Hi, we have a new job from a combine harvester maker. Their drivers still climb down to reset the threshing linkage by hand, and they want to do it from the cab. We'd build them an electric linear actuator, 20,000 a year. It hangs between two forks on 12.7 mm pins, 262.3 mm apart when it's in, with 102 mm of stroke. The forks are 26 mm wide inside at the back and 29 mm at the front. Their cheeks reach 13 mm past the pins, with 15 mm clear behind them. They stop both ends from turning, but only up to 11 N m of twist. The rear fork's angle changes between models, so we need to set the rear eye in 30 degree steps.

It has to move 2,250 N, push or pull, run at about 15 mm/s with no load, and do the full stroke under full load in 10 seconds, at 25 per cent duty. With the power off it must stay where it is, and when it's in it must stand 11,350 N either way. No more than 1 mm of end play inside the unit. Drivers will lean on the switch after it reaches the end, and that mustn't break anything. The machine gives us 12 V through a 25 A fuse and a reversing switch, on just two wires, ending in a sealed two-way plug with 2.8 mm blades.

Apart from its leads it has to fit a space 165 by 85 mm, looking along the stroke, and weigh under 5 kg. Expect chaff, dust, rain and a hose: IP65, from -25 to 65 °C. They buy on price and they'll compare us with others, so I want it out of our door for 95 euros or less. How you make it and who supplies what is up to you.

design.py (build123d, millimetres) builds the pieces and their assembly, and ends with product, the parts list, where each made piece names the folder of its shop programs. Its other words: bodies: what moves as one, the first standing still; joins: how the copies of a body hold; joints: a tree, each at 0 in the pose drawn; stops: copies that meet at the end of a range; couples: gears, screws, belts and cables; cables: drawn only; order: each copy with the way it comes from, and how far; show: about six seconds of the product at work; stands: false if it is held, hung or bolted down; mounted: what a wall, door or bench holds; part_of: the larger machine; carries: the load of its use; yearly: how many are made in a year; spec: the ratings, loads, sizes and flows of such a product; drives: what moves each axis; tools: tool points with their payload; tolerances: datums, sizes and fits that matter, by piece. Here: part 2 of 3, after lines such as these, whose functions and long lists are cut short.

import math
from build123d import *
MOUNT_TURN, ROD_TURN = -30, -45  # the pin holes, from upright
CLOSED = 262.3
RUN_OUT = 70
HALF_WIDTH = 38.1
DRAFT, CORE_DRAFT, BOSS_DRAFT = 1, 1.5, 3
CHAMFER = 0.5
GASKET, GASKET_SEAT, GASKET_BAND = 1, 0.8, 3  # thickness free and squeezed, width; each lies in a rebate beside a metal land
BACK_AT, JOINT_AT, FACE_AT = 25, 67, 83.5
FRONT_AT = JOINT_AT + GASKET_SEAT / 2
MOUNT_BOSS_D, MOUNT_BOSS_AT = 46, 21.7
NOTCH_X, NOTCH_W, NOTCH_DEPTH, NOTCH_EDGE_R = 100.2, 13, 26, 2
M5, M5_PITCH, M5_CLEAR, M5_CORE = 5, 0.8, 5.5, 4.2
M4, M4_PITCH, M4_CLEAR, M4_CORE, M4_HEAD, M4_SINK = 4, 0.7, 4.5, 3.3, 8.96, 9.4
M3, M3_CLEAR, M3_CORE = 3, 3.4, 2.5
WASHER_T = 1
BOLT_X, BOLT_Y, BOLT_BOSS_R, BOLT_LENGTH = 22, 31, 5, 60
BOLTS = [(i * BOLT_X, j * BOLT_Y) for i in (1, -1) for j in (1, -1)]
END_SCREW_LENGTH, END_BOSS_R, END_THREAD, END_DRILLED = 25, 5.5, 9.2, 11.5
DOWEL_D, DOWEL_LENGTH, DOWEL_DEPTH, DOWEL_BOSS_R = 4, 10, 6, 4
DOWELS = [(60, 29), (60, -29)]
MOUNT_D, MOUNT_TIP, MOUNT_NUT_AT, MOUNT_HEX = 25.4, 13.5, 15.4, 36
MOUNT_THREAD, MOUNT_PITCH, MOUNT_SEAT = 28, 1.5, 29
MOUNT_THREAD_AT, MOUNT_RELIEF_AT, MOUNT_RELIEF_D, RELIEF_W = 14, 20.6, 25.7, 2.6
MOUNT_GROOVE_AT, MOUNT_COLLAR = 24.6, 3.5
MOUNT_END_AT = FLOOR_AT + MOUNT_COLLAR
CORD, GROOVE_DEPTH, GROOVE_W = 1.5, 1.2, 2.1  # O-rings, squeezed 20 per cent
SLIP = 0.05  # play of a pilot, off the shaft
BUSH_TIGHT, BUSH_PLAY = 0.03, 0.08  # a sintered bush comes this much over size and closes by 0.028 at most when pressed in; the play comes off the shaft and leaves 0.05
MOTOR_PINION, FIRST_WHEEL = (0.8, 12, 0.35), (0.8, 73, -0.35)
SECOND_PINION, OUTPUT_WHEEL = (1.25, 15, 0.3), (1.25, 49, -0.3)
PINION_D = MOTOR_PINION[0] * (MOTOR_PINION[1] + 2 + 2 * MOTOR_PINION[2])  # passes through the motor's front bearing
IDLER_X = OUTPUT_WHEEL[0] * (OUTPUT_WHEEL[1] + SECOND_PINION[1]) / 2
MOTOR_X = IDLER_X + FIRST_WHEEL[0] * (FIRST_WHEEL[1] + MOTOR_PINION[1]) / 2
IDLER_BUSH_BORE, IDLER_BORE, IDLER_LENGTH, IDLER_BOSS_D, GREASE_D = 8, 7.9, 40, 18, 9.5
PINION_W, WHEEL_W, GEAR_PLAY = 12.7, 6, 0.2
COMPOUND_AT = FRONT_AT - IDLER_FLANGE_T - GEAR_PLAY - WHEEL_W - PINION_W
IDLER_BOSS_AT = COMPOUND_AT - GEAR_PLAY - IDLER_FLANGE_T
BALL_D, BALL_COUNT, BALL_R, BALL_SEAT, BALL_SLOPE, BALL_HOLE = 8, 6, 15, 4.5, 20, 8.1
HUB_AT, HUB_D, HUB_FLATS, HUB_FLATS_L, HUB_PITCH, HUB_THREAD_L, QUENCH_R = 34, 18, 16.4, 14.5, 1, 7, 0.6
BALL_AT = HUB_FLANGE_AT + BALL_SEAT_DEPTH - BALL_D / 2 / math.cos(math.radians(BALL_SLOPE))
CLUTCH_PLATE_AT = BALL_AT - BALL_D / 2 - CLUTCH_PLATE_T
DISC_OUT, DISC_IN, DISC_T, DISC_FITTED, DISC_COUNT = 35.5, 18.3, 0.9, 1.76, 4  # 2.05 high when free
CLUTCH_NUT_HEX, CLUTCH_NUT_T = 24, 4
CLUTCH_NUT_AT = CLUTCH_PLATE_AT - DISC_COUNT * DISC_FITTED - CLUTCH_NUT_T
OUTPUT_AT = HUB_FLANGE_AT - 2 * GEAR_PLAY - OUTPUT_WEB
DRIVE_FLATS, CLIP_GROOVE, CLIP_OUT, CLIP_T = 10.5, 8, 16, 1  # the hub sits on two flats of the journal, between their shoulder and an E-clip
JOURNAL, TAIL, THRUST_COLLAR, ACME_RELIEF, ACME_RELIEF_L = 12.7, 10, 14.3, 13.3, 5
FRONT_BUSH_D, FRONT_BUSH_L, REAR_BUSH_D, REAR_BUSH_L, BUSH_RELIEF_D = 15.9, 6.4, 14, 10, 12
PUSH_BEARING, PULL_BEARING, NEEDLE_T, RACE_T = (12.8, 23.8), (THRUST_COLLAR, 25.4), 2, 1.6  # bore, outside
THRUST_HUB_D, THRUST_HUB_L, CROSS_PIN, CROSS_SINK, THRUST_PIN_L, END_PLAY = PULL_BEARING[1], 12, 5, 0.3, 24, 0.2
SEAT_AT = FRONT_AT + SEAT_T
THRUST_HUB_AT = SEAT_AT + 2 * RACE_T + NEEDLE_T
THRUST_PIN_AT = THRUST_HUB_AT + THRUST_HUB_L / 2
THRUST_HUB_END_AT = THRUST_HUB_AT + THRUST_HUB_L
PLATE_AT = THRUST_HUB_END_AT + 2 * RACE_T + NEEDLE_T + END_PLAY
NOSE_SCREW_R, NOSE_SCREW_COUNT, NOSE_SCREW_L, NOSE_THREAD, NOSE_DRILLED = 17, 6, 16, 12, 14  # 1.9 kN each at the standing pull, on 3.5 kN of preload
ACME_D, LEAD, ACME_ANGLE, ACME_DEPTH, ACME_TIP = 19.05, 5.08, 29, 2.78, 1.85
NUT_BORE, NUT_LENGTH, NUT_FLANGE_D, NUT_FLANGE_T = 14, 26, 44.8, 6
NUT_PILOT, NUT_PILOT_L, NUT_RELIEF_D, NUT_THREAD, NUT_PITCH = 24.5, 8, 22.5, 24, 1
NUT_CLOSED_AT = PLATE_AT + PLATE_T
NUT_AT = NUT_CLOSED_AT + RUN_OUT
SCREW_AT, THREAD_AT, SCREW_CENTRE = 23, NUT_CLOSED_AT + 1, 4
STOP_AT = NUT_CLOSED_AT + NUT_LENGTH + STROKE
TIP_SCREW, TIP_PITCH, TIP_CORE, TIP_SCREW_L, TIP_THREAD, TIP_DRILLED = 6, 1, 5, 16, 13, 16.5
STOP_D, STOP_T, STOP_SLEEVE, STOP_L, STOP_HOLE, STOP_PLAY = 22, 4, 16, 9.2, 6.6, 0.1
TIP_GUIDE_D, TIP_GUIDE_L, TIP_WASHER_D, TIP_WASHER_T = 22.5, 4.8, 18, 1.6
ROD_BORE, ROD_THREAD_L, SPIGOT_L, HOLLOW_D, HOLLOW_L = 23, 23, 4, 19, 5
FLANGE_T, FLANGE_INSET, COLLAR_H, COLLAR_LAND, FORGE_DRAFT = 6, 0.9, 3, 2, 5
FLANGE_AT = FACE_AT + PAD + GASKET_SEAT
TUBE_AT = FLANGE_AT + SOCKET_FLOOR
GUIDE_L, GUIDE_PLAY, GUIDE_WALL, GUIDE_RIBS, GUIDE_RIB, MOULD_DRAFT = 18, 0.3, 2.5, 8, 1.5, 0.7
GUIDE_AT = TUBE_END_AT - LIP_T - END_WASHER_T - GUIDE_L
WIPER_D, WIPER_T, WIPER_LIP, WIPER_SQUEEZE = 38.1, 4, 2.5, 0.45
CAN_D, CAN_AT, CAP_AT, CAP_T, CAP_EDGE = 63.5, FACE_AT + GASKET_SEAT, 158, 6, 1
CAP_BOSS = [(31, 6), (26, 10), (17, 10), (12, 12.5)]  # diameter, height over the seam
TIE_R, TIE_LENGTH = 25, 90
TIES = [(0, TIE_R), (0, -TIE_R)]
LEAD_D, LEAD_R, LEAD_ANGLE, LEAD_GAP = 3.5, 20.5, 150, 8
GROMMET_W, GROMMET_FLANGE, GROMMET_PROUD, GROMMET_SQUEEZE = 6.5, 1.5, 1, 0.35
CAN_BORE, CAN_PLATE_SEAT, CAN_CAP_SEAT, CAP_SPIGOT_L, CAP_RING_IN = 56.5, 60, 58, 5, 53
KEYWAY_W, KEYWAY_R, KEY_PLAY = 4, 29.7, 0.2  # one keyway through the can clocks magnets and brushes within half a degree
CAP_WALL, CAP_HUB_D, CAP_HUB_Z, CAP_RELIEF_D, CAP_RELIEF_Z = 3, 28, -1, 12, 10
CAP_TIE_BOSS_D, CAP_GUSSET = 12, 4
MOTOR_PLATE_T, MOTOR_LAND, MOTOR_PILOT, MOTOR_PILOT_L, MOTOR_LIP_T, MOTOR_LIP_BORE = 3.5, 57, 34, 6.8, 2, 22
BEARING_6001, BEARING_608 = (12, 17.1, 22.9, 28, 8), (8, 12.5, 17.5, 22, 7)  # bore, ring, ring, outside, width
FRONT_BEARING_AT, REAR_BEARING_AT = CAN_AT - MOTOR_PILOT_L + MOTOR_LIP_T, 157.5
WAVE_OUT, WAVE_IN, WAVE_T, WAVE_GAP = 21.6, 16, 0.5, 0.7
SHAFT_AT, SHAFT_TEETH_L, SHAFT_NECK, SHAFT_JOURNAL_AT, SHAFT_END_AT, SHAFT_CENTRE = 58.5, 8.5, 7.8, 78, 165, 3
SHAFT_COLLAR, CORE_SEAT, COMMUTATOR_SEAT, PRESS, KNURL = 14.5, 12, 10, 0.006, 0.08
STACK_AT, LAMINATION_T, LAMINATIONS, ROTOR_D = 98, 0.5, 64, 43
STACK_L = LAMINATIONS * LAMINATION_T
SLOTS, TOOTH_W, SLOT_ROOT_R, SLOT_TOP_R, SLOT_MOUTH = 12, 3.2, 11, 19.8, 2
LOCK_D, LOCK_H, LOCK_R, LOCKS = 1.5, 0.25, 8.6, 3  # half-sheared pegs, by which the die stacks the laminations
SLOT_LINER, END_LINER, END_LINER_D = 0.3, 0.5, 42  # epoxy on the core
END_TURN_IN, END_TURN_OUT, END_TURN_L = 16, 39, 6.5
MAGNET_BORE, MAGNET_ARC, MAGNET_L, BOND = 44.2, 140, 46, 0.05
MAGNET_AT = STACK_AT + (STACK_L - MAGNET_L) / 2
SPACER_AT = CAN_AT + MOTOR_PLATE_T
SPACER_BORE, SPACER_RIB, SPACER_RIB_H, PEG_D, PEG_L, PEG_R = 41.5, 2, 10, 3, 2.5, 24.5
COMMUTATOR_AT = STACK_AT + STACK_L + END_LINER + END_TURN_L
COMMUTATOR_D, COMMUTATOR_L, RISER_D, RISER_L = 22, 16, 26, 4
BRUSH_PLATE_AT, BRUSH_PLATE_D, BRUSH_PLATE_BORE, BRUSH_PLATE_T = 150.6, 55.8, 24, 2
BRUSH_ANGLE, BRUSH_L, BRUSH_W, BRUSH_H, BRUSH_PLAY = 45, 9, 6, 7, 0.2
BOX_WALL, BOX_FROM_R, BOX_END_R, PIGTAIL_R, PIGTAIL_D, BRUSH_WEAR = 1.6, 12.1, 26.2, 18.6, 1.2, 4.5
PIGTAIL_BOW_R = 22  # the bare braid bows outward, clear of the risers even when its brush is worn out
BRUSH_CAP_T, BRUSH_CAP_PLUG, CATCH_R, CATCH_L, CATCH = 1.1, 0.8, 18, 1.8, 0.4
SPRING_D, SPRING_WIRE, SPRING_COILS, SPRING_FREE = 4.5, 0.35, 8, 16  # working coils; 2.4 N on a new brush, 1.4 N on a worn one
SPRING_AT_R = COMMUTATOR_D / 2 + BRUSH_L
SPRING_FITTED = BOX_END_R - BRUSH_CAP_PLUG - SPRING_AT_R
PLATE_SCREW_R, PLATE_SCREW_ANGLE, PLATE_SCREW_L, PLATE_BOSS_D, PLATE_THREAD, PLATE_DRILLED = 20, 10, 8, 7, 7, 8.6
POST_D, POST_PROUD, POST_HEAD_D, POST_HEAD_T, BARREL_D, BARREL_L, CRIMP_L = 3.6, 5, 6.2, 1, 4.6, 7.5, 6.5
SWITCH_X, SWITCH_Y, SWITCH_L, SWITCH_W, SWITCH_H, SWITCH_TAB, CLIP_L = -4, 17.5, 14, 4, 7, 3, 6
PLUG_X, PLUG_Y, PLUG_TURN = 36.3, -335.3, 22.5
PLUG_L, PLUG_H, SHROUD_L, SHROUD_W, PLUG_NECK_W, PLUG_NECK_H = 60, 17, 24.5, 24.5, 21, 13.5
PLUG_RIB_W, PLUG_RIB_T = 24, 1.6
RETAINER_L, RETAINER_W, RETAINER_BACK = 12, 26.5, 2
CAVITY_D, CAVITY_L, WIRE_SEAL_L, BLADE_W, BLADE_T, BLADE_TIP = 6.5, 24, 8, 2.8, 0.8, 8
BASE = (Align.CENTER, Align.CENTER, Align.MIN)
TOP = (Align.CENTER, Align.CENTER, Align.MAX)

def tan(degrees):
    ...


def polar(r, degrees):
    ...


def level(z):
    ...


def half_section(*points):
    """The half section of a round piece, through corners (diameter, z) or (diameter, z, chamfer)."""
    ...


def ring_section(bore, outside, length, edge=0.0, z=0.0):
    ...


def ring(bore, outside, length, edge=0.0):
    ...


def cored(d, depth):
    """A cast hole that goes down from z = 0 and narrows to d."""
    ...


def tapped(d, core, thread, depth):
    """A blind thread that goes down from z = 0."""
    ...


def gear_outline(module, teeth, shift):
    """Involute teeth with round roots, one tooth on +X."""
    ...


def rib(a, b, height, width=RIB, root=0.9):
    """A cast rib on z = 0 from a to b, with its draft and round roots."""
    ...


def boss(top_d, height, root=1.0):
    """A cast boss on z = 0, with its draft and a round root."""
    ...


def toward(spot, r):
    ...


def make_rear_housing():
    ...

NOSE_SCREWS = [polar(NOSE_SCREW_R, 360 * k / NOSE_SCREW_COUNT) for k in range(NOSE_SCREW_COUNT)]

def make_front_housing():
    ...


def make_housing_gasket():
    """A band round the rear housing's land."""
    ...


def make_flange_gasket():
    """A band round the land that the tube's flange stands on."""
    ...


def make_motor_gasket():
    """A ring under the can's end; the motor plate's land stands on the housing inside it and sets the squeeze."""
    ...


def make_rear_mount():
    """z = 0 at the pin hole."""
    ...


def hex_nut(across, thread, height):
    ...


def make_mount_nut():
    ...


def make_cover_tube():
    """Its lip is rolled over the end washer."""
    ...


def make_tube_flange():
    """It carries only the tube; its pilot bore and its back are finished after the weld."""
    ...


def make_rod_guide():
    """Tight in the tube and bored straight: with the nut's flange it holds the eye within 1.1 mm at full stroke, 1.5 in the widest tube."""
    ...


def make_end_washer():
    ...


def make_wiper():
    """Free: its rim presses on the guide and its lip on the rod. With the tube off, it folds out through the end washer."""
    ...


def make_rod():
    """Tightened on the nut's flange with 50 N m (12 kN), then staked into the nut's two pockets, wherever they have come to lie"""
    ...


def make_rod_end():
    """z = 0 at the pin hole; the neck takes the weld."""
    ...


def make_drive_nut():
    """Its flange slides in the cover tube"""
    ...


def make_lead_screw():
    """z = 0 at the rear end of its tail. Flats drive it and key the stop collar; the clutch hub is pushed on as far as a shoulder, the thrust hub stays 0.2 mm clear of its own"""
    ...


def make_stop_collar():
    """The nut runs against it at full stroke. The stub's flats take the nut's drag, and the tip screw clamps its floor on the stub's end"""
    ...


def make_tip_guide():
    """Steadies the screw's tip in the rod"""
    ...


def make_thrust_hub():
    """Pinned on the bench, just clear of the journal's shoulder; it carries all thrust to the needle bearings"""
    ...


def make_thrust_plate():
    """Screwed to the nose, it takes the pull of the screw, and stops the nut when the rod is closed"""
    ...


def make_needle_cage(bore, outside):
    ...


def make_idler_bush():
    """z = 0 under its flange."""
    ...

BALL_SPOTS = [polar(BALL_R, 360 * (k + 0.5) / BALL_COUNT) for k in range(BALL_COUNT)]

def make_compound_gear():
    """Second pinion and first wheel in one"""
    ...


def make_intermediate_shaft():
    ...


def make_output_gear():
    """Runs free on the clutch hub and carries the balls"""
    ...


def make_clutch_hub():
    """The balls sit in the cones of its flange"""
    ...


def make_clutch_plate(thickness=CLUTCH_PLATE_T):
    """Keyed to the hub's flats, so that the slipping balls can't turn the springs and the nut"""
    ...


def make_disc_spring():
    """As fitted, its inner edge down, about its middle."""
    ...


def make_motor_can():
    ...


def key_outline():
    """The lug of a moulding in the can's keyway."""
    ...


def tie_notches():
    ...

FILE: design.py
def make_magnet_spacer():
    """Keyed to the can and pegged to the motor plate, on which it stands at z = 0; the magnets stand on its ring, between its ribs"""
    outside, floor = CAN_BORE - KEY_PLAY, MAGNET_AT - SPACER_AT
    with BuildPart() as spacer:
        with BuildSketch():
            Circle(outside / 2)
            add(key_outline())
            Circle(SPACER_BORE / 2, mode=Mode.SUBTRACT)
            add(tie_notches(), mode=Mode.SUBTRACT)
        extrude(amount=floor, taper=MOULD_DRAFT)
        for side in (-1, 1):
            with BuildSketch(level(floor)):
                with PolarLocations(0, 2, side * MAGNET_ARC / 2):
                    with Locations(((MAGNET_BORE + outside) / 4, side * (SPACER_RIB + KEY_PLAY) / 2)):
                        RectangleRounded((outside - MAGNET_BORE) / 2 - 1, SPACER_RIB, 0.5)
            extrude(amount=SPACER_RIB_H, taper=MOULD_DRAFT)
        with Locations((-PEG_R, 0)):
            Cone(PEG_D / 2 - PEG_L * tan(5), PEG_D / 2, PEG_L, align=TOP)
    return spacer.part


def make_motor_plate():
    """z = 0 level with the can's end, on the gasket; its land stands on the housing"""
    floor, seat = MOTOR_LIP_T - MOTOR_PILOT_L, BEARING_6001[3]
    with BuildPart() as plate:
        revolve(half_section((MOTOR_LIP_BORE, -MOTOR_PILOT_L), (MOTOR_PILOT - SLIP, -MOTOR_PILOT_L, CHAMFER), (MOTOR_PILOT - SLIP, -GASKET_SEAT),
                             (MOTOR_LAND, -GASKET_SEAT), (MOTOR_LAND, 0), (CAN_PLATE_SEAT - SLIP, 0), (CAN_PLATE_SEAT - SLIP, MOTOR_PLATE_T, CHAMFER),
                             (seat, MOTOR_PLATE_T, CHAMFER), (seat, floor), (MOTOR_LIP_BORE + 0.3, floor)), Axis.Z)
        with Locations(*[(x, y, MOTOR_PLATE_T) for x, y in TIES]):
            add(cored(M5_CLEAR, MOTOR_PLATE_T + GASKET_SEAT), mode=Mode.SUBTRACT)
        with Locations((-PEG_R, 0, MOTOR_PLATE_T)):
            add(cored(PEG_D, MOTOR_PLATE_T + GASKET_SEAT), mode=Mode.SUBTRACT)
    return plate.part


def grommet_outline(width):
    with BuildSketch() as outline:
        SlotCenterToCenter(LEAD_GAP, width, rotation=90)
    return outline.sketch


GROMMET_PLACE = Location(polar(LEAD_R, LEAD_ANGLE), LEAD_ANGLE)
LEADS = [tuple((GROMMET_PLACE * Pos(0, side * LEAD_GAP / 2)).position)[:2] for side in (-1, 1)]  # red, yellow
PLATE_SCREWS = [polar(PLATE_SCREW_R, PLATE_SCREW_ANGLE + turn) for turn in (0, 180)]
PLATE_BOSS_Z = BRUSH_PLATE_AT + BRUSH_PLATE_T - CAP_AT
CAP_FLOOR = REAR_BEARING_AT + BEARING_608[4] + WAVE_GAP - CAP_AT


def cap_tie_bosses():
    """A boss under each tie bolt and a gusset from it to the hub: the bolts neither dish the cap nor pinch its bearing"""
    inside, hub, crest, rim = CAP_T - CAP_WALL, CAP_HUB_D - 2, 2 * TIE_R - CAP_TIE_BOSS_D - 2, CAP_RING_IN + 2
    with BuildPart() as bosses:
        with Locations(Plane(origin=(0, 0, inside), z_dir=(0, 0, -1), x_dir=(1, 0, 0))):
            add(rib(*TIES, inside + CAP_SPIGOT_L, CAP_GUSSET))
            with Locations(*TIES):
                add(boss(CAP_TIE_BOSS_D, inside + CAP_SPIGOT_L, 0.8))
        revolve(half_section((hub, CAP_T), (hub, CAP_HUB_Z), (CAP_HUB_D, CAP_HUB_Z), (crest, -CAP_SPIGOT_L), (rim, -CAP_SPIGOT_L), (rim, CAP_T)), Axis.Z, mode=Mode.INTERSECT)
    return bosses.part


def cap_casting(stock=0.0):
    """The motor cap, z = 0 at its seam, with stock on its turned seats."""
    inside, seat, lean = CAP_T - CAP_WALL, BEARING_608[3] - 2 * stock, 2 * tan(BOSS_DRAFT) * bool(stock)
    spigot, edge = CAN_CAP_SEAT - SLIP + 2 * stock, () if stock else (CHAMFER,)
    with BuildPart() as cap:
        revolve(half_section((0, CAP_RELIEF_Z), (CAP_RELIEF_D - 2, CAP_RELIEF_Z), (CAP_RELIEF_D, CAP_FLOOR - stock), (seat - lean * (CAP_FLOOR - CAP_HUB_Z), CAP_FLOOR - stock),
                             (seat, CAP_HUB_Z, *edge), (CAP_HUB_D, CAP_HUB_Z), (CAP_HUB_D + 0.6, inside, 0.8), (CAP_RING_IN - 0.8, inside, 0.8), (CAP_RING_IN, -CAP_SPIGOT_L),
                             (spigot, -CAP_SPIGOT_L, *edge), (spigot + lean * CAP_SPIGOT_L, -stock), (CAN_D, -stock), (CAN_D - 0.4, CAP_T, CAP_EDGE),
                             *CAP_BOSS, (0, CAP_BOSS[-1][1])), Axis.Z)
        with Locations(Plane(origin=(0, 0, inside), z_dir=(0, 0, -1), x_dir=(1, 0, 0))):  # bosses of the brush plate
            with Locations(*[(x, -y) for x, y in PLATE_SCREWS]):
                add(boss(PLATE_BOSS_D, inside - PLATE_BOSS_Z, 0.8))
        add(cap_tie_bosses())
        with Locations(*[Pos(x, y, -CAP_SPIGOT_L) * Rot(180, 0, 0) for x, y in TIES]):
            add(cored(M5_CLEAR - 0.2, CAP_SPIGOT_L + CAP_T), mode=Mode.SUBTRACT)
        extrude(level(inside - 1) * GROMMET_PLACE * grommet_outline(GROMMET_W + 0.1), CAP_WALL + 1, taper=2, mode=Mode.SUBTRACT)
    return cap.part


def make_motor_cap():
    with BuildPart() as cap:
        add(cap_casting())
        with Locations(*[Pos(x, y, PLATE_BOSS_Z) * Rot(180, 0, 0) for x, y in PLATE_SCREWS]):
            add(tapped(M3, M3_CORE, PLATE_THREAD, PLATE_DRILLED), mode=Mode.SUBTRACT)
    return cap.part


def make_grommet():
    """z = 0 on the cap's inside; it grips both leads."""
    with BuildPart() as grommet:
        extrude(grommet_outline(GROMMET_W + 2), -GROMMET_FLANGE)
        extrude(grommet_outline(GROMMET_W + 2 * GROMMET_SQUEEZE), CAP_WALL + GROMMET_PROUD, taper=2)
        with GridLocations(0, LEAD_GAP, 1, 2):
            Cylinder(LEAD_D / 2, 4 * CAP_WALL, mode=Mode.SUBTRACT)
    return grommet.part


def make_motor_shaft():
    """z = 0 at the pinion's end; knurled under the laminations and the commutator"""
    z = lambda station: station - SHAFT_AT
    front, rear, collar = BEARING_6001[0] + PRESS, BEARING_608[0] + PRESS, FRONT_BEARING_AT + BEARING_6001[4]
    with BuildPart() as shaft:
        extrude(gear_outline(*MOTOR_PINION), SHAFT_TEETH_L)
        revolve(half_section((0, SHAFT_TEETH_L), (SHAFT_NECK, SHAFT_TEETH_L), (SHAFT_NECK, z(SHAFT_JOURNAL_AT)), (PINION_D, z(SHAFT_JOURNAL_AT)), (front, z(SHAFT_JOURNAL_AT) + 1), (front, z(collar)),
                             (SHAFT_COLLAR, z(collar)), (SHAFT_COLLAR, z(STACK_AT)), (CORE_SEAT + KNURL, z(STACK_AT)), (CORE_SEAT + KNURL, z(STACK_AT + STACK_L + 1), CHAMFER),
                             (COMMUTATOR_SEAT + KNURL, z(STACK_AT + STACK_L + 1)), (COMMUTATOR_SEAT + KNURL, z(REAR_BEARING_AT), 0.3), (rear, z(REAR_BEARING_AT)),
                             (rear, z(SHAFT_END_AT), CHAMFER), (0, z(SHAFT_END_AT))), Axis.Z)
    return shaft.part


def slot_outline(inset=0.0):
    """One armature slot on +X, between two parallel teeth."""
    half = lambda r: 180 / SLOTS - math.degrees(math.asin((TOOTH_W / 2 + inset) / r))
    inner, outer = SLOT_ROOT_R + inset, SLOT_TOP_R - inset
    with BuildSketch() as slot:
        Polygon(polar(inner, -half(inner)), polar(outer, -half(outer)), polar(outer, half(outer)), polar(inner, half(inner)), align=None)
        fillet(slot.vertices(), 1 - inset)
    return slot.sketch


LOCK_SPOTS = [polar(LOCK_R, 180 / SLOTS + 360 * k / LOCKS) for k in range(LOCKS)]


def lamination_outline():
    with BuildSketch() as outline:
        Circle(ROTOR_D / 2)
        Circle(CORE_SEAT / 2, mode=Mode.SUBTRACT)
        with PolarLocations(0, SLOTS):
            add(slot_outline(), mode=Mode.SUBTRACT)
        with PolarLocations(SLOT_TOP_R, SLOTS):
            Rectangle(4, SLOT_MOUTH, mode=Mode.SUBTRACT)
    return outline.sketch


def make_lamination():
    with BuildPart() as lamination:
        extrude(lamination_outline(), LAMINATION_T)
        with Locations(*LOCK_SPOTS):
            Cylinder(LOCK_D / 2, LAMINATION_T + LOCK_H, align=BASE)
            Cylinder(LOCK_D / 2, LOCK_H, align=BASE, mode=Mode.SUBTRACT)
    return lamination.part


def make_core_coat():
    """Epoxy, fused on before winding: it lines the slots, and covers both ends of the stack and the shaft under the end turns; z = 0 at the first lamination"""
    reach, core, hub = END_LINER + END_TURN_L, CORE_SEAT + KNURL, COMMUTATOR_SEAT + KNURL
    front, rear, end = SHAFT_COLLAR + 2 * SLOT_LINER, core + 2 * SLOT_LINER, STACK_L + END_LINER
    with BuildPart() as coat:
        revolve(half_section((SHAFT_COLLAR, 0), (SHAFT_COLLAR, -reach), (front, -reach), (front, -END_LINER), (END_LINER_D, -END_LINER), (END_LINER_D, end), (rear, end),
                             (rear, STACK_L + reach - 1), (hub, STACK_L + reach - 1), (hub, STACK_L + 1), (core, STACK_L + 1), (core, 0)), Axis.Z)
        extrude(lamination_outline(), STACK_L, mode=Mode.SUBTRACT)
        with Locations(*[(x, y, STACK_L) for x, y in LOCK_SPOTS]):
            Cylinder(LOCK_D / 2, LOCK_H, align=BASE, mode=Mode.SUBTRACT)
        with BuildSketch(level(-END_LINER)):
            with PolarLocations(0, SLOTS):
                add(slot_outline(SLOT_LINER))
            with PolarLocations(SLOT_TOP_R, SLOTS):
                Rectangle(4, SLOT_MOUTH - 2 * SLOT_LINER)
        extrude(amount=STACK_L + 2 * END_LINER, mode=Mode.SUBTRACT)
    return coat.part


def make_winding():
    """Their ends are led round to the bars so that the brushes stand neutral"""
    with BuildPart() as winding:
        with BuildSketch(level(-2)):
            with PolarLocations(0, SLOTS):
                add(slot_outline(SLOT_LINER))
        extrude(amount=STACK_L + 4)
        with BuildSketch(Plane.XZ):
            with Locations(*[((END_TURN_IN + END_TURN_OUT + 1) / 4, z) for z in (-END_LINER - END_TURN_L / 2, STACK_L + END_LINER + END_TURN_L / 2)]):
                RectangleRounded((END_TURN_OUT + 1 - END_TURN_IN) / 2, END_TURN_L, 2.5)
        revolve(axis=Axis.Z)
    return winding.part


def make_commutator():
    with BuildPart() as commutator:
        revolve(half_section((COMMUTATOR_SEAT, 0, 0.3), (RISER_D, 0), (RISER_D, RISER_L), (COMMUTATOR_D, RISER_L), (COMMUTATOR_D, COMMUTATOR_L, CHAMFER), (COMMUTATOR_SEAT, COMMUTATOR_L)), Axis.Z)
        with PolarLocations(COMMUTATOR_D / 2 + 1, SLOTS):
            Box(4, 0.6, COMMUTATOR_L, align=BASE, mode=Mode.SUBTRACT)
    return commutator.part


def make_magnet():
    with BuildPart() as magnet:
        revolve(ring_section(MAGNET_BORE, CAN_BORE - 2 * BOND, MAGNET_L, CHAMFER).rotate(Axis.Z, -MAGNET_ARC / 2), Axis.Z, MAGNET_ARC)
    return magnet.part


BOX_W, BOX_H = BRUSH_W + BRUSH_PLAY, BRUSH_H + BRUSH_PLAY
BRUSH_PLACES = [Rot(0, 0, BRUSH_ANGLE + turn) for turn in (0, 180)]


def strip(r0, r1, width, z):
    """A rectangle along X, at height z."""
    with BuildSketch(level(z)) as outline:
        with Locations(((r0 + r1) / 2, 0)):
            Rectangle(r1 - r0, width)
    return outline.sketch


def brush_tunnel():
    """The room of one brush, on +X: open at both ends."""
    with BuildPart() as tunnel:
        extrude(strip(BOX_FROM_R - 0.5, BOX_END_R, BOX_W, 0), -BOX_H)
    return tunnel.part


def make_brush_plate():
    """z = 0 on the face toward the armature. Each box guides its brush on four sides, and is loaded from outside"""
    height, width = BOX_H + BOX_WALL, BOX_W + 2 * BOX_WALL
    with BuildPart() as box:
        with BuildSketch():
            add(strip(BOX_FROM_R, BOX_END_R, width, 0))
            with Locations((CATCH_R, 0)):  # grooves for the cap's hooks
                with GridLocations(0, width, 1, 2):
                    Rectangle(CATCH_L + 0.4, 2 * CATCH + 0.2, align=(Align.MAX, Align.CENTER), mode=Mode.SUBTRACT)
        extrude(amount=-height, taper=MOULD_DRAFT)
        add(brush_tunnel(), mode=Mode.SUBTRACT)
        # The pigtail meets the end of its slot when the brush is worn out
        extrude(strip(PIGTAIL_R - BRUSH_WEAR - PIGTAIL_D / 2, BOX_END_R, PIGTAIL_D + 0.4, -BOX_H), -BOX_WALL, mode=Mode.SUBTRACT)
    with BuildPart() as plate:
        with BuildSketch():
            Circle(BRUSH_PLATE_D / 2)
            add(key_outline())
            Circle(BRUSH_PLATE_BORE / 2, mode=Mode.SUBTRACT)
            add(tie_notches(), mode=Mode.SUBTRACT)
            with Locations(*PLATE_SCREWS):
                Circle(M3_CLEAR / 2, mode=Mode.SUBTRACT)
            with Locations(*LEADS):
                Circle((BARREL_D - SLIP) / 2, mode=Mode.SUBTRACT)
        extrude(amount=BRUSH_PLATE_T)
        with Locations(*BRUSH_PLACES):
            add(box.part)
        with BuildSketch():
            with Locations((SWITCH_X, SWITCH_Y)):
                with GridLocations(0, SWITCH_W + BOX_WALL - 2 * SLIP, 1, 2):
                    Rectangle(CLIP_L, BOX_WALL)
        extrude(amount=-3)
    return plate.part


def make_brush_cap():
    """On +X. It is pushed onto its box behind the spring until its hooks snap in; the can then shuts it in"""
    inside, plug, back = BOX_W / 2 + BOX_WALL + SLIP, BRUSH_W / 2, BOX_END_R + BRUSH_CAP_T
    half = [(BOX_END_R - BRUSH_CAP_PLUG, plug - 0.3), (BOX_END_R - BRUSH_CAP_PLUG + 0.3, plug), (BOX_END_R, plug), (BOX_END_R, inside), (CATCH_R, inside), (CATCH_R, inside - CATCH - SLIP),
            (CATCH_R - 0.4, inside - CATCH - SLIP), (CATCH_R - CATCH_L, inside + 0.1), (CATCH_R - CATCH_L, inside + BRUSH_CAP_T), (back - 0.5, inside + BRUSH_CAP_T), (back, inside + BRUSH_CAP_T - 0.5)]
    with BuildPart() as cap:
        with BuildSketch(level(-BRUSH_PLAY / 2)):
            Polygon(*[(x, -y) for x, y in half], *reversed(half), align=None)
        extrude(amount=-BRUSH_H, taper=MOULD_DRAFT)
    return cap.part


def make_brush():
    """On +X, its face bedded to the commutator."""
    with BuildPart() as brush:
        extrude(strip(COMMUTATOR_D / 2 - 1, COMMUTATOR_D / 2 + BRUSH_L, BRUSH_W, -BRUSH_PLAY / 2), -BRUSH_H)
        Cylinder(COMMUTATOR_D / 2, 3 * BRUSH_H, mode=Mode.SUBTRACT)
    return brush.part


def make_brush_spring():
    return ring(SPRING_D - 2 * SPRING_WIRE, SPRING_D, SPRING_FITTED)


def make_terminal_post():
    """Crimped on its lead and pressed through the brush plate from the open side. Its shoulder, at z = 0, takes a pull on the lead; its turret takes the solder."""
    with BuildPart() as post:
        revolve(half_section((0, -POST_PROUD), (POST_D, -POST_PROUD, 0.3), (POST_D, -POST_HEAD_T), (POST_HEAD_D, -POST_HEAD_T), (POST_HEAD_D, 0), (BARREL_D, 0),
                             (BARREL_D, BARREL_L, 0.3), (LEAD_D, BARREL_L), (LEAD_D, BARREL_L - CRIMP_L), (0, BARREL_L - CRIMP_L)), Axis.Z)
    return post.part


SWITCH_TAB_Y = LEADS[0][1] + POST_D / 2 + 0.25 - SWITCH_Y


def make_thermal_switch():
    """One tab reaches the red lead's post, the other takes a brush's pigtail."""
    with BuildPart() as switch:
        Box(SWITCH_L, SWITCH_W, SWITCH_H, align=TOP)
        fillet(switch.edges().filter_by(Axis.X), 0.8)
        with Locations((0, SWITCH_TAB_Y)):
            for r0, r1 in ((LEADS[0][0] - SWITCH_X - 1, 0), (0, SWITCH_L / 2 + SWITCH_TAB)):
                with Locations(((r0 + r1) / 2, 0, 2 - POST_PROUD)):
                    Box(r1 - r0, 0.5, 2, align=TOP)
    return switch.part


# Plug: along X from its mouth


def plug_section(x, width, height, r):
    with BuildSketch(Plane.YZ.offset(x)) as outline:
        RectangleRounded(width, height, r)
    return outline.sketch


PLUG_BACK = PLUG_L - RETAINER_BACK


def make_plug_body():
    with BuildPart() as body:
        extrude(plug_section(0, SHROUD_W, PLUG_H - 1.6, 4), SHROUD_L)
        fillet(body.edges().group_by(Axis.X)[0] + body.edges().group_by(Axis.X)[-1], 0.7)
        extrude(plug_section(SHROUD_L, PLUG_NECK_W, PLUG_NECK_H, 4.5), PLUG_BACK - SHROUD_L)
        with Locations((SHROUD_L - 1, 0)):  # a rib down each side of the neck
            Box(PLUG_L - RETAINER_L - SHROUD_L + 1, PLUG_RIB_W, PLUG_RIB_T, align=(Align.MIN, Align.CENTER, Align.CENTER))
        extrude(plug_section(0, SHROUD_W - 3.4, PLUG_H - 5, 2.5), SHROUD_L - 2, mode=Mode.SUBTRACT)
        with BuildSketch(Plane.XZ.offset(5)):  # ramp that the mating plug's latch rides over
            with Locations((SHROUD_L / 2, PLUG_H / 2 - 1)):
                Polygon((-3, 0), (3, 0), (3, 2), (1.5, 2), align=None)
        extrude(amount=2, both=True)
        with Locations((SHROUD_L / 2, 0, -PLUG_H / 2)):  # key
            Box(SHROUD_L - 2, 8, 1, align=BASE)
        with Locations((PLUG_L - RETAINER_L - 1, 0, PLUG_NECK_H / 2)):  # pocket of the retainer's catch
            Box(9, 4.5, 3, mode=Mode.SUBTRACT)
        with Locations(Plane.YZ.offset(PLUG_BACK)):
            with GridLocations(LEAD_GAP, 0, 2, 1):
                Cylinder(CAVITY_D / 2, CAVITY_L, align=TOP, mode=Mode.SUBTRACT)
                Box(BLADE_W, BLADE_T, PLUG_BACK - BLADE_TIP, align=TOP, mode=Mode.SUBTRACT)
    return body.part


def make_plug_retainer():
    start = PLUG_L - RETAINER_L
    with BuildPart() as retainer:
        extrude(plug_section(start, RETAINER_W, PLUG_H, 3.5), RETAINER_L)
        fillet(retainer.edges().group_by(Axis.X)[0] + retainer.edges().group_by(Axis.X)[-1], 0.8)
        extrude(plug_section(start, PLUG_NECK_W, PLUG_NECK_H, 4.5), PLUG_BACK - start, mode=Mode.SUBTRACT)
        extrude(plug_section(start, LEAD_GAP + LEAD_D + 1, LEAD_D + 1, 2), RETAINER_L, mode=Mode.SUBTRACT)
        with Locations((start, 0, PLUG_H / 2)):  # the catch stands free between two slits
            with GridLocations(0, 11.5, 1, 2):
                Box(2 * (PLUG_BACK - start), 0.9, 6, mode=Mode.SUBTRACT)
            with GridLocations(0, 7.6, 1, 2):
                Box(9, 3.6, 6, mode=Mode.SUBTRACT)
            Box(5, 11, 6, mode=Mode.SUBTRACT)
        with Locations((start + 3, 0, PLUG_NECK_H / 2)):
            Box(1, 4, 1, align=TOP)
    return retainer.part


def make_blade():
    """A 2.8 mm blade with its crimp barrel"""
    with BuildPart() as blade:
        with Locations(Plane.YZ.offset(PLUG_BACK - CAVITY_L)):
            Box(BLADE_W, BLADE_T, PLUG_BACK - CAVITY_L - BLADE_TIP, align=TOP)
            Cylinder(LEAD_D / 2 + 0.4, CAVITY_L - WIRE_SEAL_L, align=BASE)
    return blade.part


def make_wire_seal():
    with BuildPart() as seal:
        with BuildSketch(Plane.YZ.offset(PLUG_BACK)):
            Circle(CAVITY_D / 2 + 0.35)
            Circle(LEAD_D / 2, mode=Mode.SUBTRACT)
        extrude(amount=-WIRE_SEAL_L)
    return seal.part


# Standard parts


def make_hex_bolt(length):
    with BuildPart() as bolt:
        with BuildSketch():
            RegularPolygon(4, 6, major_radius=False)
        extrude(amount=3.5)
        revolve(half_section((0, 0), (8, 0), (9.3, 0.5), (9.3, 3), (7.8, 3.5), (0, 3.5)), Axis.Z, mode=Mode.INTERSECT)
        revolve(half_section((0, 0), (M5, 0), (M5, -length, 0.6), (0, -length)), Axis.Z)
    return bolt.part


def make_pan_screw(d, length, head, height):
    with BuildPart() as screw:
        revolve(half_section((0, -length), (d, -length, 0.12 * d), (d, 0), (head, 0), (head, height), (0, height)), Axis.Z)
        fillet(screw.edges().group_by(Axis.Z)[-1], 0.55 * height)
        with Locations((0, 0, height)):
            for turn in (0, 90):
                Box(0.9 * d, 0.2 * d, 0.55 * height, rotation=(0, 0, turn), align=TOP, mode=Mode.SUBTRACT)
    return screw.part


def make_tip_screw():
    with BuildPart() as screw:
        revolve(half_section((0, -TIP_SCREW_L), (TIP_SCREW, -TIP_SCREW_L, 0.6), (TIP_SCREW, 0), (10, 0), (10, 6, 0.5), (0, 6)), Axis.Z)
        with BuildSketch(level(6)):
            RegularPolygon(2.5, 6, major_radius=False)
        extrude(amount=-3.3, mode=Mode.SUBTRACT)
    return screw.part


def make_nose_screw():
    with BuildPart() as screw:
        revolve(half_section((0, -NOSE_SCREW_L), (M4, -NOSE_SCREW_L, 0.4), (M4, (M4 - M4_HEAD) / 2), (M4_HEAD, 0), (0, 0)), Axis.Z)
        with BuildSketch():
            RegularPolygon(1.25, 6, major_radius=False)
        extrude(amount=-1.8, mode=Mode.SUBTRACT)
    return screw.part


def make_e_clip():
    """Open toward +X."""
    with BuildPart() as clip:
        with BuildSketch():
            Circle(CLIP_OUT / 2)
            Circle(CLIP_GROOVE / 2, mode=Mode.SUBTRACT)
            add(strip(0, CLIP_OUT, 0.82 * CLIP_GROOVE, 0), mode=Mode.SUBTRACT)
        extrude(amount=CLIP_T)
    return clip.part


def make_pin(d, length):
    with BuildPart() as pin:
        revolve(half_section((0, 0), (d, 0, d / 10), (d, length, d / 10), (0, length)), Axis.Z)
    return pin.part


def make_ball():
    with BuildPart() as ball:
        Sphere(BALL_D / 2)
    return ball.part


def make_o_ring(bore):
    with BuildPart() as o_ring:
        Torus((bore + CORD) / 2, CORD / 2)
    return o_ring.part


def make_inner_ring(sizes):
    return ring(sizes[0], sizes[1], sizes[4], 0.3)


def make_outer_ring(sizes):
    return ring(sizes[1] + 0.1, sizes[3], sizes[4], 0.3)



LYING = Pos(0, 0, HALF_WIDTH) * Rot(90, 0, 0)
FLIP = Rot(180, 0, 0)
OUT, BACK = [0, -1, 0], [0, 1, 0]
PLUG = Pos(PLUG_X, PLUG_Y, PLUG_H / 2) * Rot(0, 0, PLUG_TURN)


def at(station, x=0.0, y=0.0, turn=0.0):
    return LYING * Pos(x, y, station) * Rot(0, 0, turn)


def motor(station, x=0.0, y=0.0, turn=0.0):
    return at(station, MOTOR_X + x, y, turn)


def point(place):
    return [round(v, 3) for v in place.position]


def radial(turn):
    x, z = polar(1, turn)
    return [x, 0, z]


def meshed(turn, gear, mate):
    """The angle at which the next gear toward the motor meshes."""
    return (180 + 180 / mate[1] - turn * gear[1] / mate[1]) % 360


SCREW_TURN = (ROD_TURN + 360 * (THREAD_AT + LEAD / 2 - NUT_AT) / LEAD) % 360
IDLER_TURN = meshed(SCREW_TURN, OUTPUT_WHEEL, SECOND_PINION)
ROTOR_TURN = meshed(IDLER_TURN, FIRST_WHEEL, MOTOR_PINION)
PIN_WAY = radial(SCREW_TURN if math.cos(math.radians(SCREW_TURN)) < 0 else SCREW_TURN + 180)
SQUEEZE = (GASKET - GASKET_SEAT) / 2
BOLT_AT, TIE_AT, END_SCREW_AT = FLANGE_AT + FLANGE_T + WASHER_T, CAP_AT + CAP_T + WASHER_T, BACK_AT + NOTCH_DEPTH - WASHER_T
SEAL_PLACES = [*[motor(TIE_AT - WASHER_T, x, y) for x, y in TIES], *[at(BOLT_AT - WASHER_T, x, y) for x, y in BOLTS], at(END_SCREW_AT, NOTCH_X)]
PUSH_RACES, PULL_RACES = [SEAT_AT, THRUST_HUB_AT - RACE_T], [THRUST_HUB_END_AT, PLATE_AT - END_PLAY - RACE_T]
ACROSS = Rot(0, 90, 0)

if __name__ == "__main__":
    push_race, pull_race, idler_bush = ring(*PUSH_BEARING, RACE_T), ring(*PULL_BEARING, RACE_T), make_idler_bush()
    bolt, tie_bolt, nose_screw = make_hex_bolt(BOLT_LENGTH), make_hex_bolt(TIE_LENGTH), make_nose_screw()
    dowel, ball, disc = make_pin(DOWEL_D, DOWEL_LENGTH), make_ball(), make_disc_spring()
    lamination, magnet, brush, spring, brush_cap = make_lamination(), make_magnet(), make_brush(), make_brush_spring(), make_brush_cap()
    post, plate_screw = make_terminal_post(), make_pan_screw(M3, PLATE_SCREW_L, 5.6, 2.4)
    blade, wire_seal, seal = make_blade(), make_wire_seal(), ring(5.7, 10, WASHER_T)
    assembly = Compound(children=[
        at(FRONT_AT) * make_front_housing(),  # Front housing-1
        at(BACK_AT) * make_rear_housing(),  # Rear housing-1
        at(JOINT_AT - GASKET / 2) * make_housing_gasket(),  # Housing gasket-1
        *[at(FRONT_AT - DOWEL_LENGTH / 2, x, y) * dowel for x, y in DOWELS],  # Dowel
        *[at(BOLT_AT, x, y) * bolt for x, y in BOLTS],  # Housing bolt
        at(END_SCREW_AT, NOTCH_X) * FLIP * make_pan_screw(M5, END_SCREW_LENGTH, 9.5, 3.7),  # End screw-1
        at(0, turn=MOUNT_TURN) * make_rear_mount(),  # Rear mount-1
        at(MOUNT_NUT_AT, turn=30) * make_mount_nut(),  # Mount nut-1

        at(MOUNT_GROOVE_AT + GROOVE_W / 2) * make_o_ring(26.5),  # Mount O-ring-1
        at(MOUNT_END_AT - REAR_BUSH_L) * ring(TAIL, REAR_BUSH_D + BUSH_TIGHT, REAR_BUSH_L, 0.3),  # Rear bush-1
        at(FRONT_AT) * ring(JOURNAL, FRONT_BUSH_D + BUSH_TIGHT, FRONT_BUSH_L, 0.3),  # Front bush-1
        *[place * idler_bush for place in (at(FRONT_AT, IDLER_X), at(IDLER_BOSS_AT, IDLER_X) * FLIP)],  # Flanged bush
        at(FLANGE_AT - GASKET + SQUEEZE) * make_flange_gasket(),  # Flange gasket-1
        at(FLANGE_AT) * make_tube_flange(),  # Tube flange-1
        at(TUBE_AT) * make_cover_tube(),  # Cover tube-1
        at(GUIDE_AT) * make_rod_guide(),  # Rod guide-1
        at(GUIDE_AT + GUIDE_L - GROOVE_W / 2) * make_o_ring(45.5),  # Guide O-ring-1
        at(GUIDE_AT + GUIDE_L - WIPER_T) * make_wiper(),  # Rod wiper-1
        at(GUIDE_AT + GUIDE_L) * make_end_washer(),  # End washer-1
        at(PLATE_AT) * make_thrust_plate(),  # Thrust plate-1
        *[at(NUT_CLOSED_AT - (M4_SINK - M4_HEAD) / 2, x, y) * nose_screw for x, y in NOSE_SCREWS],  # Thrust plate screw
        *[at(station) * push_race for station in PUSH_RACES],  # Thrust washer
        at(PUSH_RACES[0] + RACE_T) * make_needle_cage(*PUSH_BEARING),  # Needle bearing-1
        *[at(station) * pull_race for station in PULL_RACES],  # Front thrust washer
        at(PULL_RACES[0] + RACE_T) * make_needle_cage(*PULL_BEARING),  # Front needle bearing-1
        at(THRUST_HUB_AT, turn=SCREW_TURN) * make_thrust_hub(),  # Thrust hub-1
        at(THRUST_PIN_AT, turn=SCREW_TURN) * ACROSS * Pos(0, 0, -THRUST_PIN_L / 2) * make_pin(CROSS_PIN, THRUST_PIN_L),  # Thrust pin-1
        at(SCREW_AT, turn=SCREW_TURN) * make_lead_screw(),  # Lead screw-1
        at(STOP_AT, turn=SCREW_TURN) * make_stop_collar(),  # Stop collar-1
        at(STOP_AT + STOP_T + 0.1) * make_tip_guide(),  # Tip guide-1
        at(STOP_AT + STOP_L) * ring(6.4, TIP_WASHER_D, TIP_WASHER_T),  # Tip washer-1
        at(STOP_AT + STOP_L + TIP_WASHER_T) * make_tip_screw(),  # Tip screw-1
        at(NUT_AT, turn=ROD_TURN) * make_drive_nut(),  # Drive nut-1
        at(NUT_AT + NUT_FLANGE_T, turn=ROD_TURN) * make_rod(),  # Rod-1
        at(CLOSED + RUN_OUT, turn=ROD_TURN) * make_rod_end(),  # Rod end-1
        at(HUB_AT, turn=SCREW_TURN) * make_clutch_hub(),  # Clutch hub-1
        at(HUB_AT - CLIP_T) * make_e_clip(),  # Clutch clip-1
        at(OUTPUT_AT, turn=SCREW_TURN) * make_output_gear(),  # Output gear-1
        *[at(BALL_AT, turn=SCREW_TURN) * Pos(x, y) * ball for x, y in BALL_SPOTS],  # Clutch ball
        at(CLUTCH_PLATE_AT, turn=SCREW_TURN) * make_clutch_plate(),  # Clutch plate-1
        *[at(CLUTCH_PLATE_AT - (k + 0.5) * DISC_FITTED) * Rot(180 * (k + 1), 0, 0) * disc for k in range(DISC_COUNT)],  # Disc spring
        at(CLUTCH_NUT_AT) * hex_nut(CLUTCH_NUT_HEX, HUB_D, CLUTCH_NUT_T),  # Clutch nut-1
        at(COMPOUND_AT, IDLER_X, turn=IDLER_TURN) * make_compound_gear(),  # Compound gear-1
        at(COMPOUND_AT + (PINION_W + WHEEL_W - IDLER_LENGTH) / 2, IDLER_X) * make_intermediate_shaft(),  # Intermediate shaft-1
        motor(FACE_AT - SQUEEZE) * make_motor_gasket(),  # Motor gasket-1
        motor(CAN_AT) * make_motor_plate(),  # Motor plate-1
        motor(CAN_AT) * make_motor_can(),  # Motor can-1
        motor(SPACER_AT) * make_magnet_spacer(),  # Magnet spacer-1
        *[motor(MAGNET_AT, turn=turn) * magnet for turn in (0, 180)],  # Magnet
        motor(CAP_AT) * make_motor_cap(),  # Motor cap-1
        motor(CAP_AT - GROOVE_W / 2) * make_o_ring(CAN_CAP_SEAT),  # Cap O-ring-1
        *[motor(TIE_AT, x, y) * tie_bolt for x, y in TIES],  # Tie bolt
        *[place * seal for place in SEAL_PLACES],  # Sealing washer
        motor(CAP_AT + CAP_T - CAP_WALL) * GROMMET_PLACE * make_grommet(),  # Grommet-1
        motor(SHAFT_AT, turn=ROTOR_TURN) * make_motor_shaft(),  # Motor shaft-1
        *[motor(STACK_AT + k * LAMINATION_T) * lamination for k in range(LAMINATIONS)],  # Lamination
        motor(STACK_AT) * make_core_coat(),  # Core coat-1
        motor(STACK_AT) * make_winding(),  # Winding-1
        motor(COMMUTATOR_AT) * make_commutator(),  # Commutator-1
        motor(FRONT_BEARING_AT) * make_inner_ring(BEARING_6001),  # Pinion bearing inner-1
        motor(FRONT_BEARING_AT) * make_outer_ring(BEARING_6001),  # Pinion bearing outer-1
        motor(REAR_BEARING_AT) * make_inner_ring(BEARING_608),  # Cap bearing inner-1
        motor(REAR_BEARING_AT) * make_outer_ring(BEARING_608),  # Cap bearing outer-1
        motor(CAP_AT + CAP_FLOOR - (WAVE_GAP + WAVE_T) / 2) * ring(WAVE_IN, WAVE_OUT, WAVE_T),  # Wave washer-1
        motor(BRUSH_PLATE_AT) * make_brush_plate(),  # Brush plate-1
        *[motor(BRUSH_PLATE_AT, x, y) * FLIP * plate_screw for x, y in PLATE_SCREWS],  # Brush plate screw
        *[motor(BRUSH_PLATE_AT) * place * brush for place in BRUSH_PLACES],  # Brush
        *[motor(BRUSH_PLATE_AT - BOX_H / 2) * place * ACROSS * Pos(0, 0, SPRING_AT_R) * spring for place in BRUSH_PLACES],  # Brush spring
        *[motor(BRUSH_PLATE_AT) * place * brush_cap for place in BRUSH_PLACES],  # Brush cap
        *[motor(BRUSH_PLATE_AT, x, y) * post for x, y in LEADS],  # Terminal post
        motor(BRUSH_PLATE_AT, SWITCH_X, SWITCH_Y) * make_thermal_switch(),  # Thermal switch-1
        PLUG * make_plug_body(),  # Plug body-1
        PLUG * make_plug_retainer(),  # Plug retainer-1
        *[PLUG * Pos(0, side * LEAD_GAP / 2) * blade for side in (-1, 1)],  # Plug blade
        *[PLUG * Pos(0, side * LEAD_GAP / 2) * wire_seal for side in (-1, 1)],  # Wire seal
    ])


def copies(name, count):
    return [f"{name}-{k + 1}" for k in range(count)]


def made(name, material, finish, **more):
    return {name: {"folder": name.lower().replace(" ", "_"), "material": material, "finish": finish, **more}}


def thread(male, d, pitch, z0, z1, x=0.0, y=0.0):
    return {"male": male, "d": d, "pitch": pitch, "from": [x, y, z0], "to": [x, y, z1]}


def put(names, way=None, travel=None, **more):
    return {"put": [names] if isinstance(names, str) else names, **({"from": way, "travel": travel} if way else {}), **more}


def lead(spot, way, side, finish):
    """From the crimp of its post in the motor, through the grommet and the air, to its blade in the plug."""
    into = [-v for v in (*polar(1, PLUG_TURN), 0)]
    start = [point(motor(station, *spot)) for station in (BRUSH_PLATE_AT + BARREL_L - CRIMP_L, CAP_AT + CAP_T + GROMMET_PROUD + 1)]
    end = [point(PLUG * Pos(x, side * LEAD_GAP / 2)) for x in (PLUG_L + 1, PLUG_BACK - WIRE_SEAL_L)]
    loose = [start[1], *way, end[0]]
    between = [["frame", list(b), list((Vector(*c) - Vector(*a)).normalized())] for a, b, c in zip(loose, loose[1:], loose[2:])]
    return {"d": LEAD_D, "finish": finish, "through": [*[["frame", p, OUT] for p in start], *between, *[["frame", p, into] for p in end]]}


def pigtail(spot, depth, turn):
    """From a terminal on the brush plate, in a bow, into the top of a brush."""
    brush_top = polar(PIGTAIL_R, turn)
    middle = toward([(a + b) / 2 for a, b in zip(spot, brush_top)], PIGTAIL_BOW_R)
    across = list(Vector(brush_top[0] - spot[0], 0, brush_top[1] - spot[1]).normalized())
    return {"d": PIGTAIL_D, "finish": "copper", "through": [
        ["frame", point(motor(BRUSH_PLATE_AT - depth, *spot)), BACK],
        ["frame", point(motor(BRUSH_PLATE_AT - BOX_H - 3.8, *middle)), across],
        ["frame", point(motor(BRUSH_PLATE_AT - BOX_H + BRUSH_PLAY / 2, *brush_top)), OUT]]}


PAINT = "#4d5559 paint"
PLUG_UNIT = "two-way sealed plug, Metri-Pack 280 kind, 30 A, with retainer, blades and wire seals"
RATED, SLIPS, STANDING = 2250, 3000, 11350  # N
RED_WAY = [(65, -179, 50), (76.5, -196, 47), (91, -217, 42), (104, -235, 35), (114.5, -260, 26), (115, -280, 17), (107.5, -300.5, 12)]
YELLOW_WAY = [(58, -181, 44), (67, -202, 41), (83, -226, 35), (99.5, -244, 27), (112.5, -262, 18), (114, -280, 11), (104, -297.5, 7.5)]
STACK, SEALS = copies("Lamination", LAMINATIONS), copies("Sealing washer", len(SEAL_PLACES))
BALLS, DISCS = copies("Clutch ball", BALL_COUNT), copies("Disc spring", DISC_COUNT)

product = {
    "name": "Electric linear actuator, 12 V, 102 mm stroke",
    "yearly": 20000,
    "part_of": "combine harvester",
    "stands": False,
    "mounted": ["Rear mount-1"],
    "pieces": {
        **made("Front housing", "aluminium A380", PAINT),
        **made("Rear housing", "aluminium A380", PAINT),
        **made("Housing gasket", "rubber NBR", "black rubber"),
        **made("Flange gasket", "rubber NBR", "black rubber"),
        **made("Motor gasket", "rubber NBR", "black rubber"),
        **made("Rear mount", "steel C45", "blackened steel", threads=[thread(True, MOUNT_THREAD, MOUNT_PITCH, MOUNT_THREAD_AT, MOUNT_RELIEF_AT)]),
        **made("Mount nut", "free-cutting steel 11SMnPb30", "zinc steel", threads=[thread(False, MOUNT_THREAD, MOUNT_PITCH, 0, MOUNT_BOSS_AT - MOUNT_NUT_AT)]),
        **made("Tube flange", "structural steel S355", PAINT),
        **made("Cover tube", "structural steel S355", PAINT, set=True),
        **made("Rod guide", "acetal (POM)", "black plastic"),
        **made("End washer", "steel DC01", "blackened steel"),
        **made("Thrust plate", "steel C45", "steel"),
        **made("Thrust hub", "alloy steel 42CrMo4", "steel"),
        **made("Lead screw", "alloy steel 42CrMo4", "steel"),
        **made("Stop collar", "sintered steel", "steel"),
        **made("Tip guide", "acetal (POM)", "white plastic"),
        **made("Drive nut", "phosphor bronze", "bronze", threads=[thread(True, NUT_THREAD, NUT_PITCH, NUT_FLANGE_T + NUT_PILOT_L + RELIEF_W, NUT_LENGTH)]),
        **made("Rod", "stainless steel 304", "polished stainless steel", set=True, threads=[thread(False, NUT_THREAD, NUT_PITCH, NUT_PILOT_L + 1, ROD_THREAD_L)]),
        **made("Rod end", "structural steel S355", "blackened steel"),
        **made("Clutch hub", "case-hardening steel 16MnCr5", "steel", threads=[thread(True, HUB_D, HUB_PITCH, 0, HUB_THREAD_L)]),
        **made("Output gear", "sintered steel", "steel"),
        **made("Clutch plate", "case-hardening steel 16MnCr5", "steel"),
        **made("Compound gear", "sintered steel", "steel"),
        **made("Intermediate shaft", "bearing steel 100Cr6", "steel"),
        **made("Motor plate", "aluminium A380", "aluminium"),
        **made("Motor can", "mild steel S235", PAINT),
        **made("Motor cap", "aluminium A380", "#33373a paint"),
        **made("Grommet", "rubber NBR", "black rubber"),
        **made("Motor shaft", "alloy steel 42CrMo4", "steel"),
        **made("Lamination", "electrical steel M400-50A", "steel"),
        **made("Brush plate", "PA6-GF30 V0", "#e0d5a8 plastic"),
        **made("Brush cap", "PA6 V0", "#e0d5a8 plastic"),
        **made("Magnet spacer", "PA6-GF30 V0", "#e0d5a8 plastic"),
        **made("Brush spring", "stainless spring steel 301", "stainless steel"),
        "Dowel": {"bought": f"ISO2338 {DOWEL_D}x{DOWEL_LENGTH}"},
        "Housing bolt": {"bought": f"ISO4017 M5x{BOLT_LENGTH}", "finish": "#6f6c68 steel"},
        "End screw": {"bought": f"ISO7045 M5x{END_SCREW_LENGTH}", "finish": "zinc steel"},
        "Tie bolt": {"bought": f"ISO4017 M5x{TIE_LENGTH}", "finish": "blackened steel"},  # tightened with 3 N m
        "Sealing washer": {"bought": "bonded seal M5, 5.7 x 10 x 1, steel with an NBR lip", "material": "steel", "finish": "blackened steel", "grams": 0.4},
        "Brush plate screw": {"bought": f"ISO7045 M3x{PLATE_SCREW_L}"},
        "Thrust plate screw": {"bought": f"ISO10642 M4x{NOSE_SCREW_L}"},  # class 10.9
        "Tip screw": {"bought": f"ISO4762 M6x{TIP_SCREW_L}"},  # class 12.9, tightened to 12 kN: above the standing pull
        "Tip washer": {"bought": "large washer ISO 7093 M6", "material": "steel", "finish": "zinc steel", "grams": 2.8},
        "Thrust pin": {"bought": f"hardened dowel pin ISO 8734 {CROSS_PIN} m6 x {THRUST_PIN_L}, 60 HRC", "material": "bearing steel 100Cr6", "finish": "steel", "grams": 3.4},  # 290 MPa of shear at the standing load
        "Clutch clip": {"bought": f"DIN6799 {CLIP_GROOVE}"},
        "Clutch ball": {"bought": f"BALL {BALL_D}"},
        "Disc spring": {"bought": "disc spring DIN 2093 C 35.5 (35.5 x 18.3 x 0.9, 2.05 free)", "material": "spring steel", "finish": "blackened steel", "grams": 5},
        "Clutch nut": {"bought": "thin hexagon nut M18x1, 24 across", "material": "steel", "finish": "zinc steel", "grams": 8, "threads": [thread(False, HUB_D, HUB_PITCH, 0, CLUTCH_NUT_T)]},
        "Mount O-ring": {"bought": "ORING 26.5x1.5", "material": "rubber NBR"},
        "Guide O-ring": {"bought": "ORING 45.5x1.5", "material": "rubber NBR"},
        "Cap O-ring": {"bought": "ORING 58x1.5", "material": "rubber NBR"},
        "Rod wiper": {"bought": "rod wiper seal 28.5 x 38.1 x 4, polyurethane", "material": "TPU", "finish": "black rubber", "grams": 2.5},
        "Rear bush": {"bought": "oil-filled sintered bronze bush 10 x 14 x 10", "material": "sintered bronze", "finish": "bronze", "grams": 5},
        "Front bush": {"bought": "oil-filled sintered bronze bush 12.7 x 15.9 x 6.4", "material": "sintered bronze", "finish": "bronze", "grams": 3},
        "Flanged bush": {"bought": "oil-filled sintered bronze flanged bush ISO 2795 8 x 12 x 12, flange 16 x 2", "material": "sintered bronze", "finish": "bronze", "grams": 6.3},
        "Thrust washer": {"bought": "hardened thrust washer TRB-815", "material": "bearing steel 100Cr6", "finish": "steel", "grams": 4},
        "Needle bearing": {"bought": "needle thrust bearing NTA-815, 19 kN static", "material": "bearing steel 100Cr6", "finish": "steel", "grams": 3},
        "Front thrust washer": {"bought": "hardened thrust washer TRB-916", "material": "bearing steel 100Cr6", "finish": "steel", "grams": 4.3},
        "Front needle bearing": {"bought": "needle thrust bearing NTA-916, 21 kN static", "material": "bearing steel 100Cr6", "finish": "steel", "grams": 3.2},
        "Pinion bearing inner": {"bought": "BEARING 6001"},
        "Pinion bearing outer": {"bought": "BEARING 6001"},
        "Cap bearing inner": {"bought": "BEARING 608"},
        "Cap bearing outer": {"bought": "BEARING 608"},
        "Wave washer": {"bought": "wave washer for a 608 bearing, 21.6 x 16, 1.5 free", "material": "spring steel", "finish": "blackened steel", "grams": 0.4},
        # At the 65 A of a cold start the armature sets 300 kA/m against the magnets' tips; this grade bears 380 kA/m, and 330 at -25 C
        "Magnet": {"bought": "ferrite motor arc magnet Y28H-2, 56.4 x 44.2 x 46, 140 degrees", "material": "ferrite", "finish": "#2b2b2d ceramic", "grams": 84},
        "Core coat": {"bought": "epoxy resin for slot insulation, class F, as powder", "material": "resin", "finish": "#3f8f6a plastic", "grams": 7},
        "Winding": {"bought": "enamelled copper wire 1.0 mm, class H, trickled with varnish: armature winding 12 V 13 A", "material": "copper", "finish": "copper", "grams": 150},
        "Commutator": {"bought": "12-bar moulded commutator 22 x 10 x 16", "material": "copper", "finish": "copper", "grams": 26},
        "Brush": {"bought": "copper-graphite brush 6 x 7 x 9 with pigtail, 20 A", "material": "copper with graphite", "finish": "copper", "grams": 1.5},
        "Terminal post": {"bought": "press-in feed-through terminal, knurled 4.6 mm, with solder turret and crimp barrel for 2 mm2 with insulation grip, 25 A", "material": "brass C260", "finish": "brass", "grams": 1.1},
        "Thermal switch": {"bought": "self-resetting bimetal thermal switch 130 C, 12 V 25 A", "material": "steel", "finish": "zinc steel", "grams": 2},
        "Plug body": {"bought": PLUG_UNIT, "material": "PA6", "finish": "#35363a plastic", "grams": 9},
        "Plug retainer": {"bought": PLUG_UNIT, "material": "PA6", "finish": "#3fa5cf plastic", "grams": 2},
        "Plug blade": {"bought": PLUG_UNIT, "material": "brass C260", "finish": "tin", "grams": 1},
        "Wire seal": {"bought": PLUG_UNIT, "material": "silicone", "finish": "#6f7478 rubber", "grams": 0.3},
    },
    # The plug hangs on its leads and is counted with the frame; output gear and balls turn with the screw only until the clutch slips
    "bodies": {
        "frame": ["Front housing-1"],
        "rod": ["Rod-1", "Rod end-1", "Drive nut-1"],
        "screw": ["Lead screw-1", "Thrust hub-1", "Thrust pin-1", "Thrust washer-2", "Front thrust washer-1", "Stop collar-1", "Tip guide-1", "Tip washer-1", "Tip screw-1",
                  "Clutch hub-1", "Clutch clip-1", "Output gear-1", *BALLS, "Clutch plate-1", *DISCS, "Clutch nut-1"],
        "idler": ["Compound gear-1", "Intermediate shaft-1"],
        "rotor": ["Motor shaft-1", *STACK, "Core coat-1", "Winding-1", "Commutator-1", "Pinion bearing inner-1", "Cap bearing inner-1"],
    },
    # Every thread is also set with locking compound, the clutch nut's once the slip torque is right
    "joins": [
        *[[name, "Rear housing-1", "press"] for name in ("Dowel-1", "Dowel-2", "Flanged bush-2")],
        *[[name, "Front housing-1", "press"] for name in ("Front bush-1", "Flanged bush-1")],
        ["Rear bush-1", "Rear mount-1", "press"],
        ["Cover tube-1", "Tube flange-1", "weld"],  # TIG, a small fillet all round the collar, on the tube's full wall; it carries none of the rod's load
        ["Rod guide-1", "Cover tube-1", "press"],
        ["Cover tube-1", "End washer-1", "stake"],  # the lip is rolled over all round
        ["Rod-1", "Rod end-1", "weld"],  # TIG with 309L filler, all round the neck
        ["Rod-1", "Drive nut-1", "stake"],
        ["Thrust pin-1", "Lead screw-1", "press"],
        ["Compound gear-1", "Intermediate shaft-1", "press"],
        *[[name, "Motor can-1", "glue"] for name in copies("Magnet", 2)],
        *[[name, "Motor shaft-1", "press"] for name in (*STACK, "Commutator-1", "Pinion bearing inner-1", "Cap bearing inner-1")],
        *[["Core coat-1", name, "glue"] for name in (STACK[0], STACK[-1])],  # the powder fuses onto the hot core
        ["Winding-1", "Commutator-1", "solder"],  # the coil ends are fused into the risers
        ["Grommet-1", "Motor cap-1", "press"],
        *[[name, "Brush plate-1", "press"] for name in copies("Terminal post", 2)],
        *[[name, "Brush plate-1", "snap"] for name in copies("Brush cap", 2)],
        ["Thermal switch-1", "Terminal post-1", "solder"],
    ],
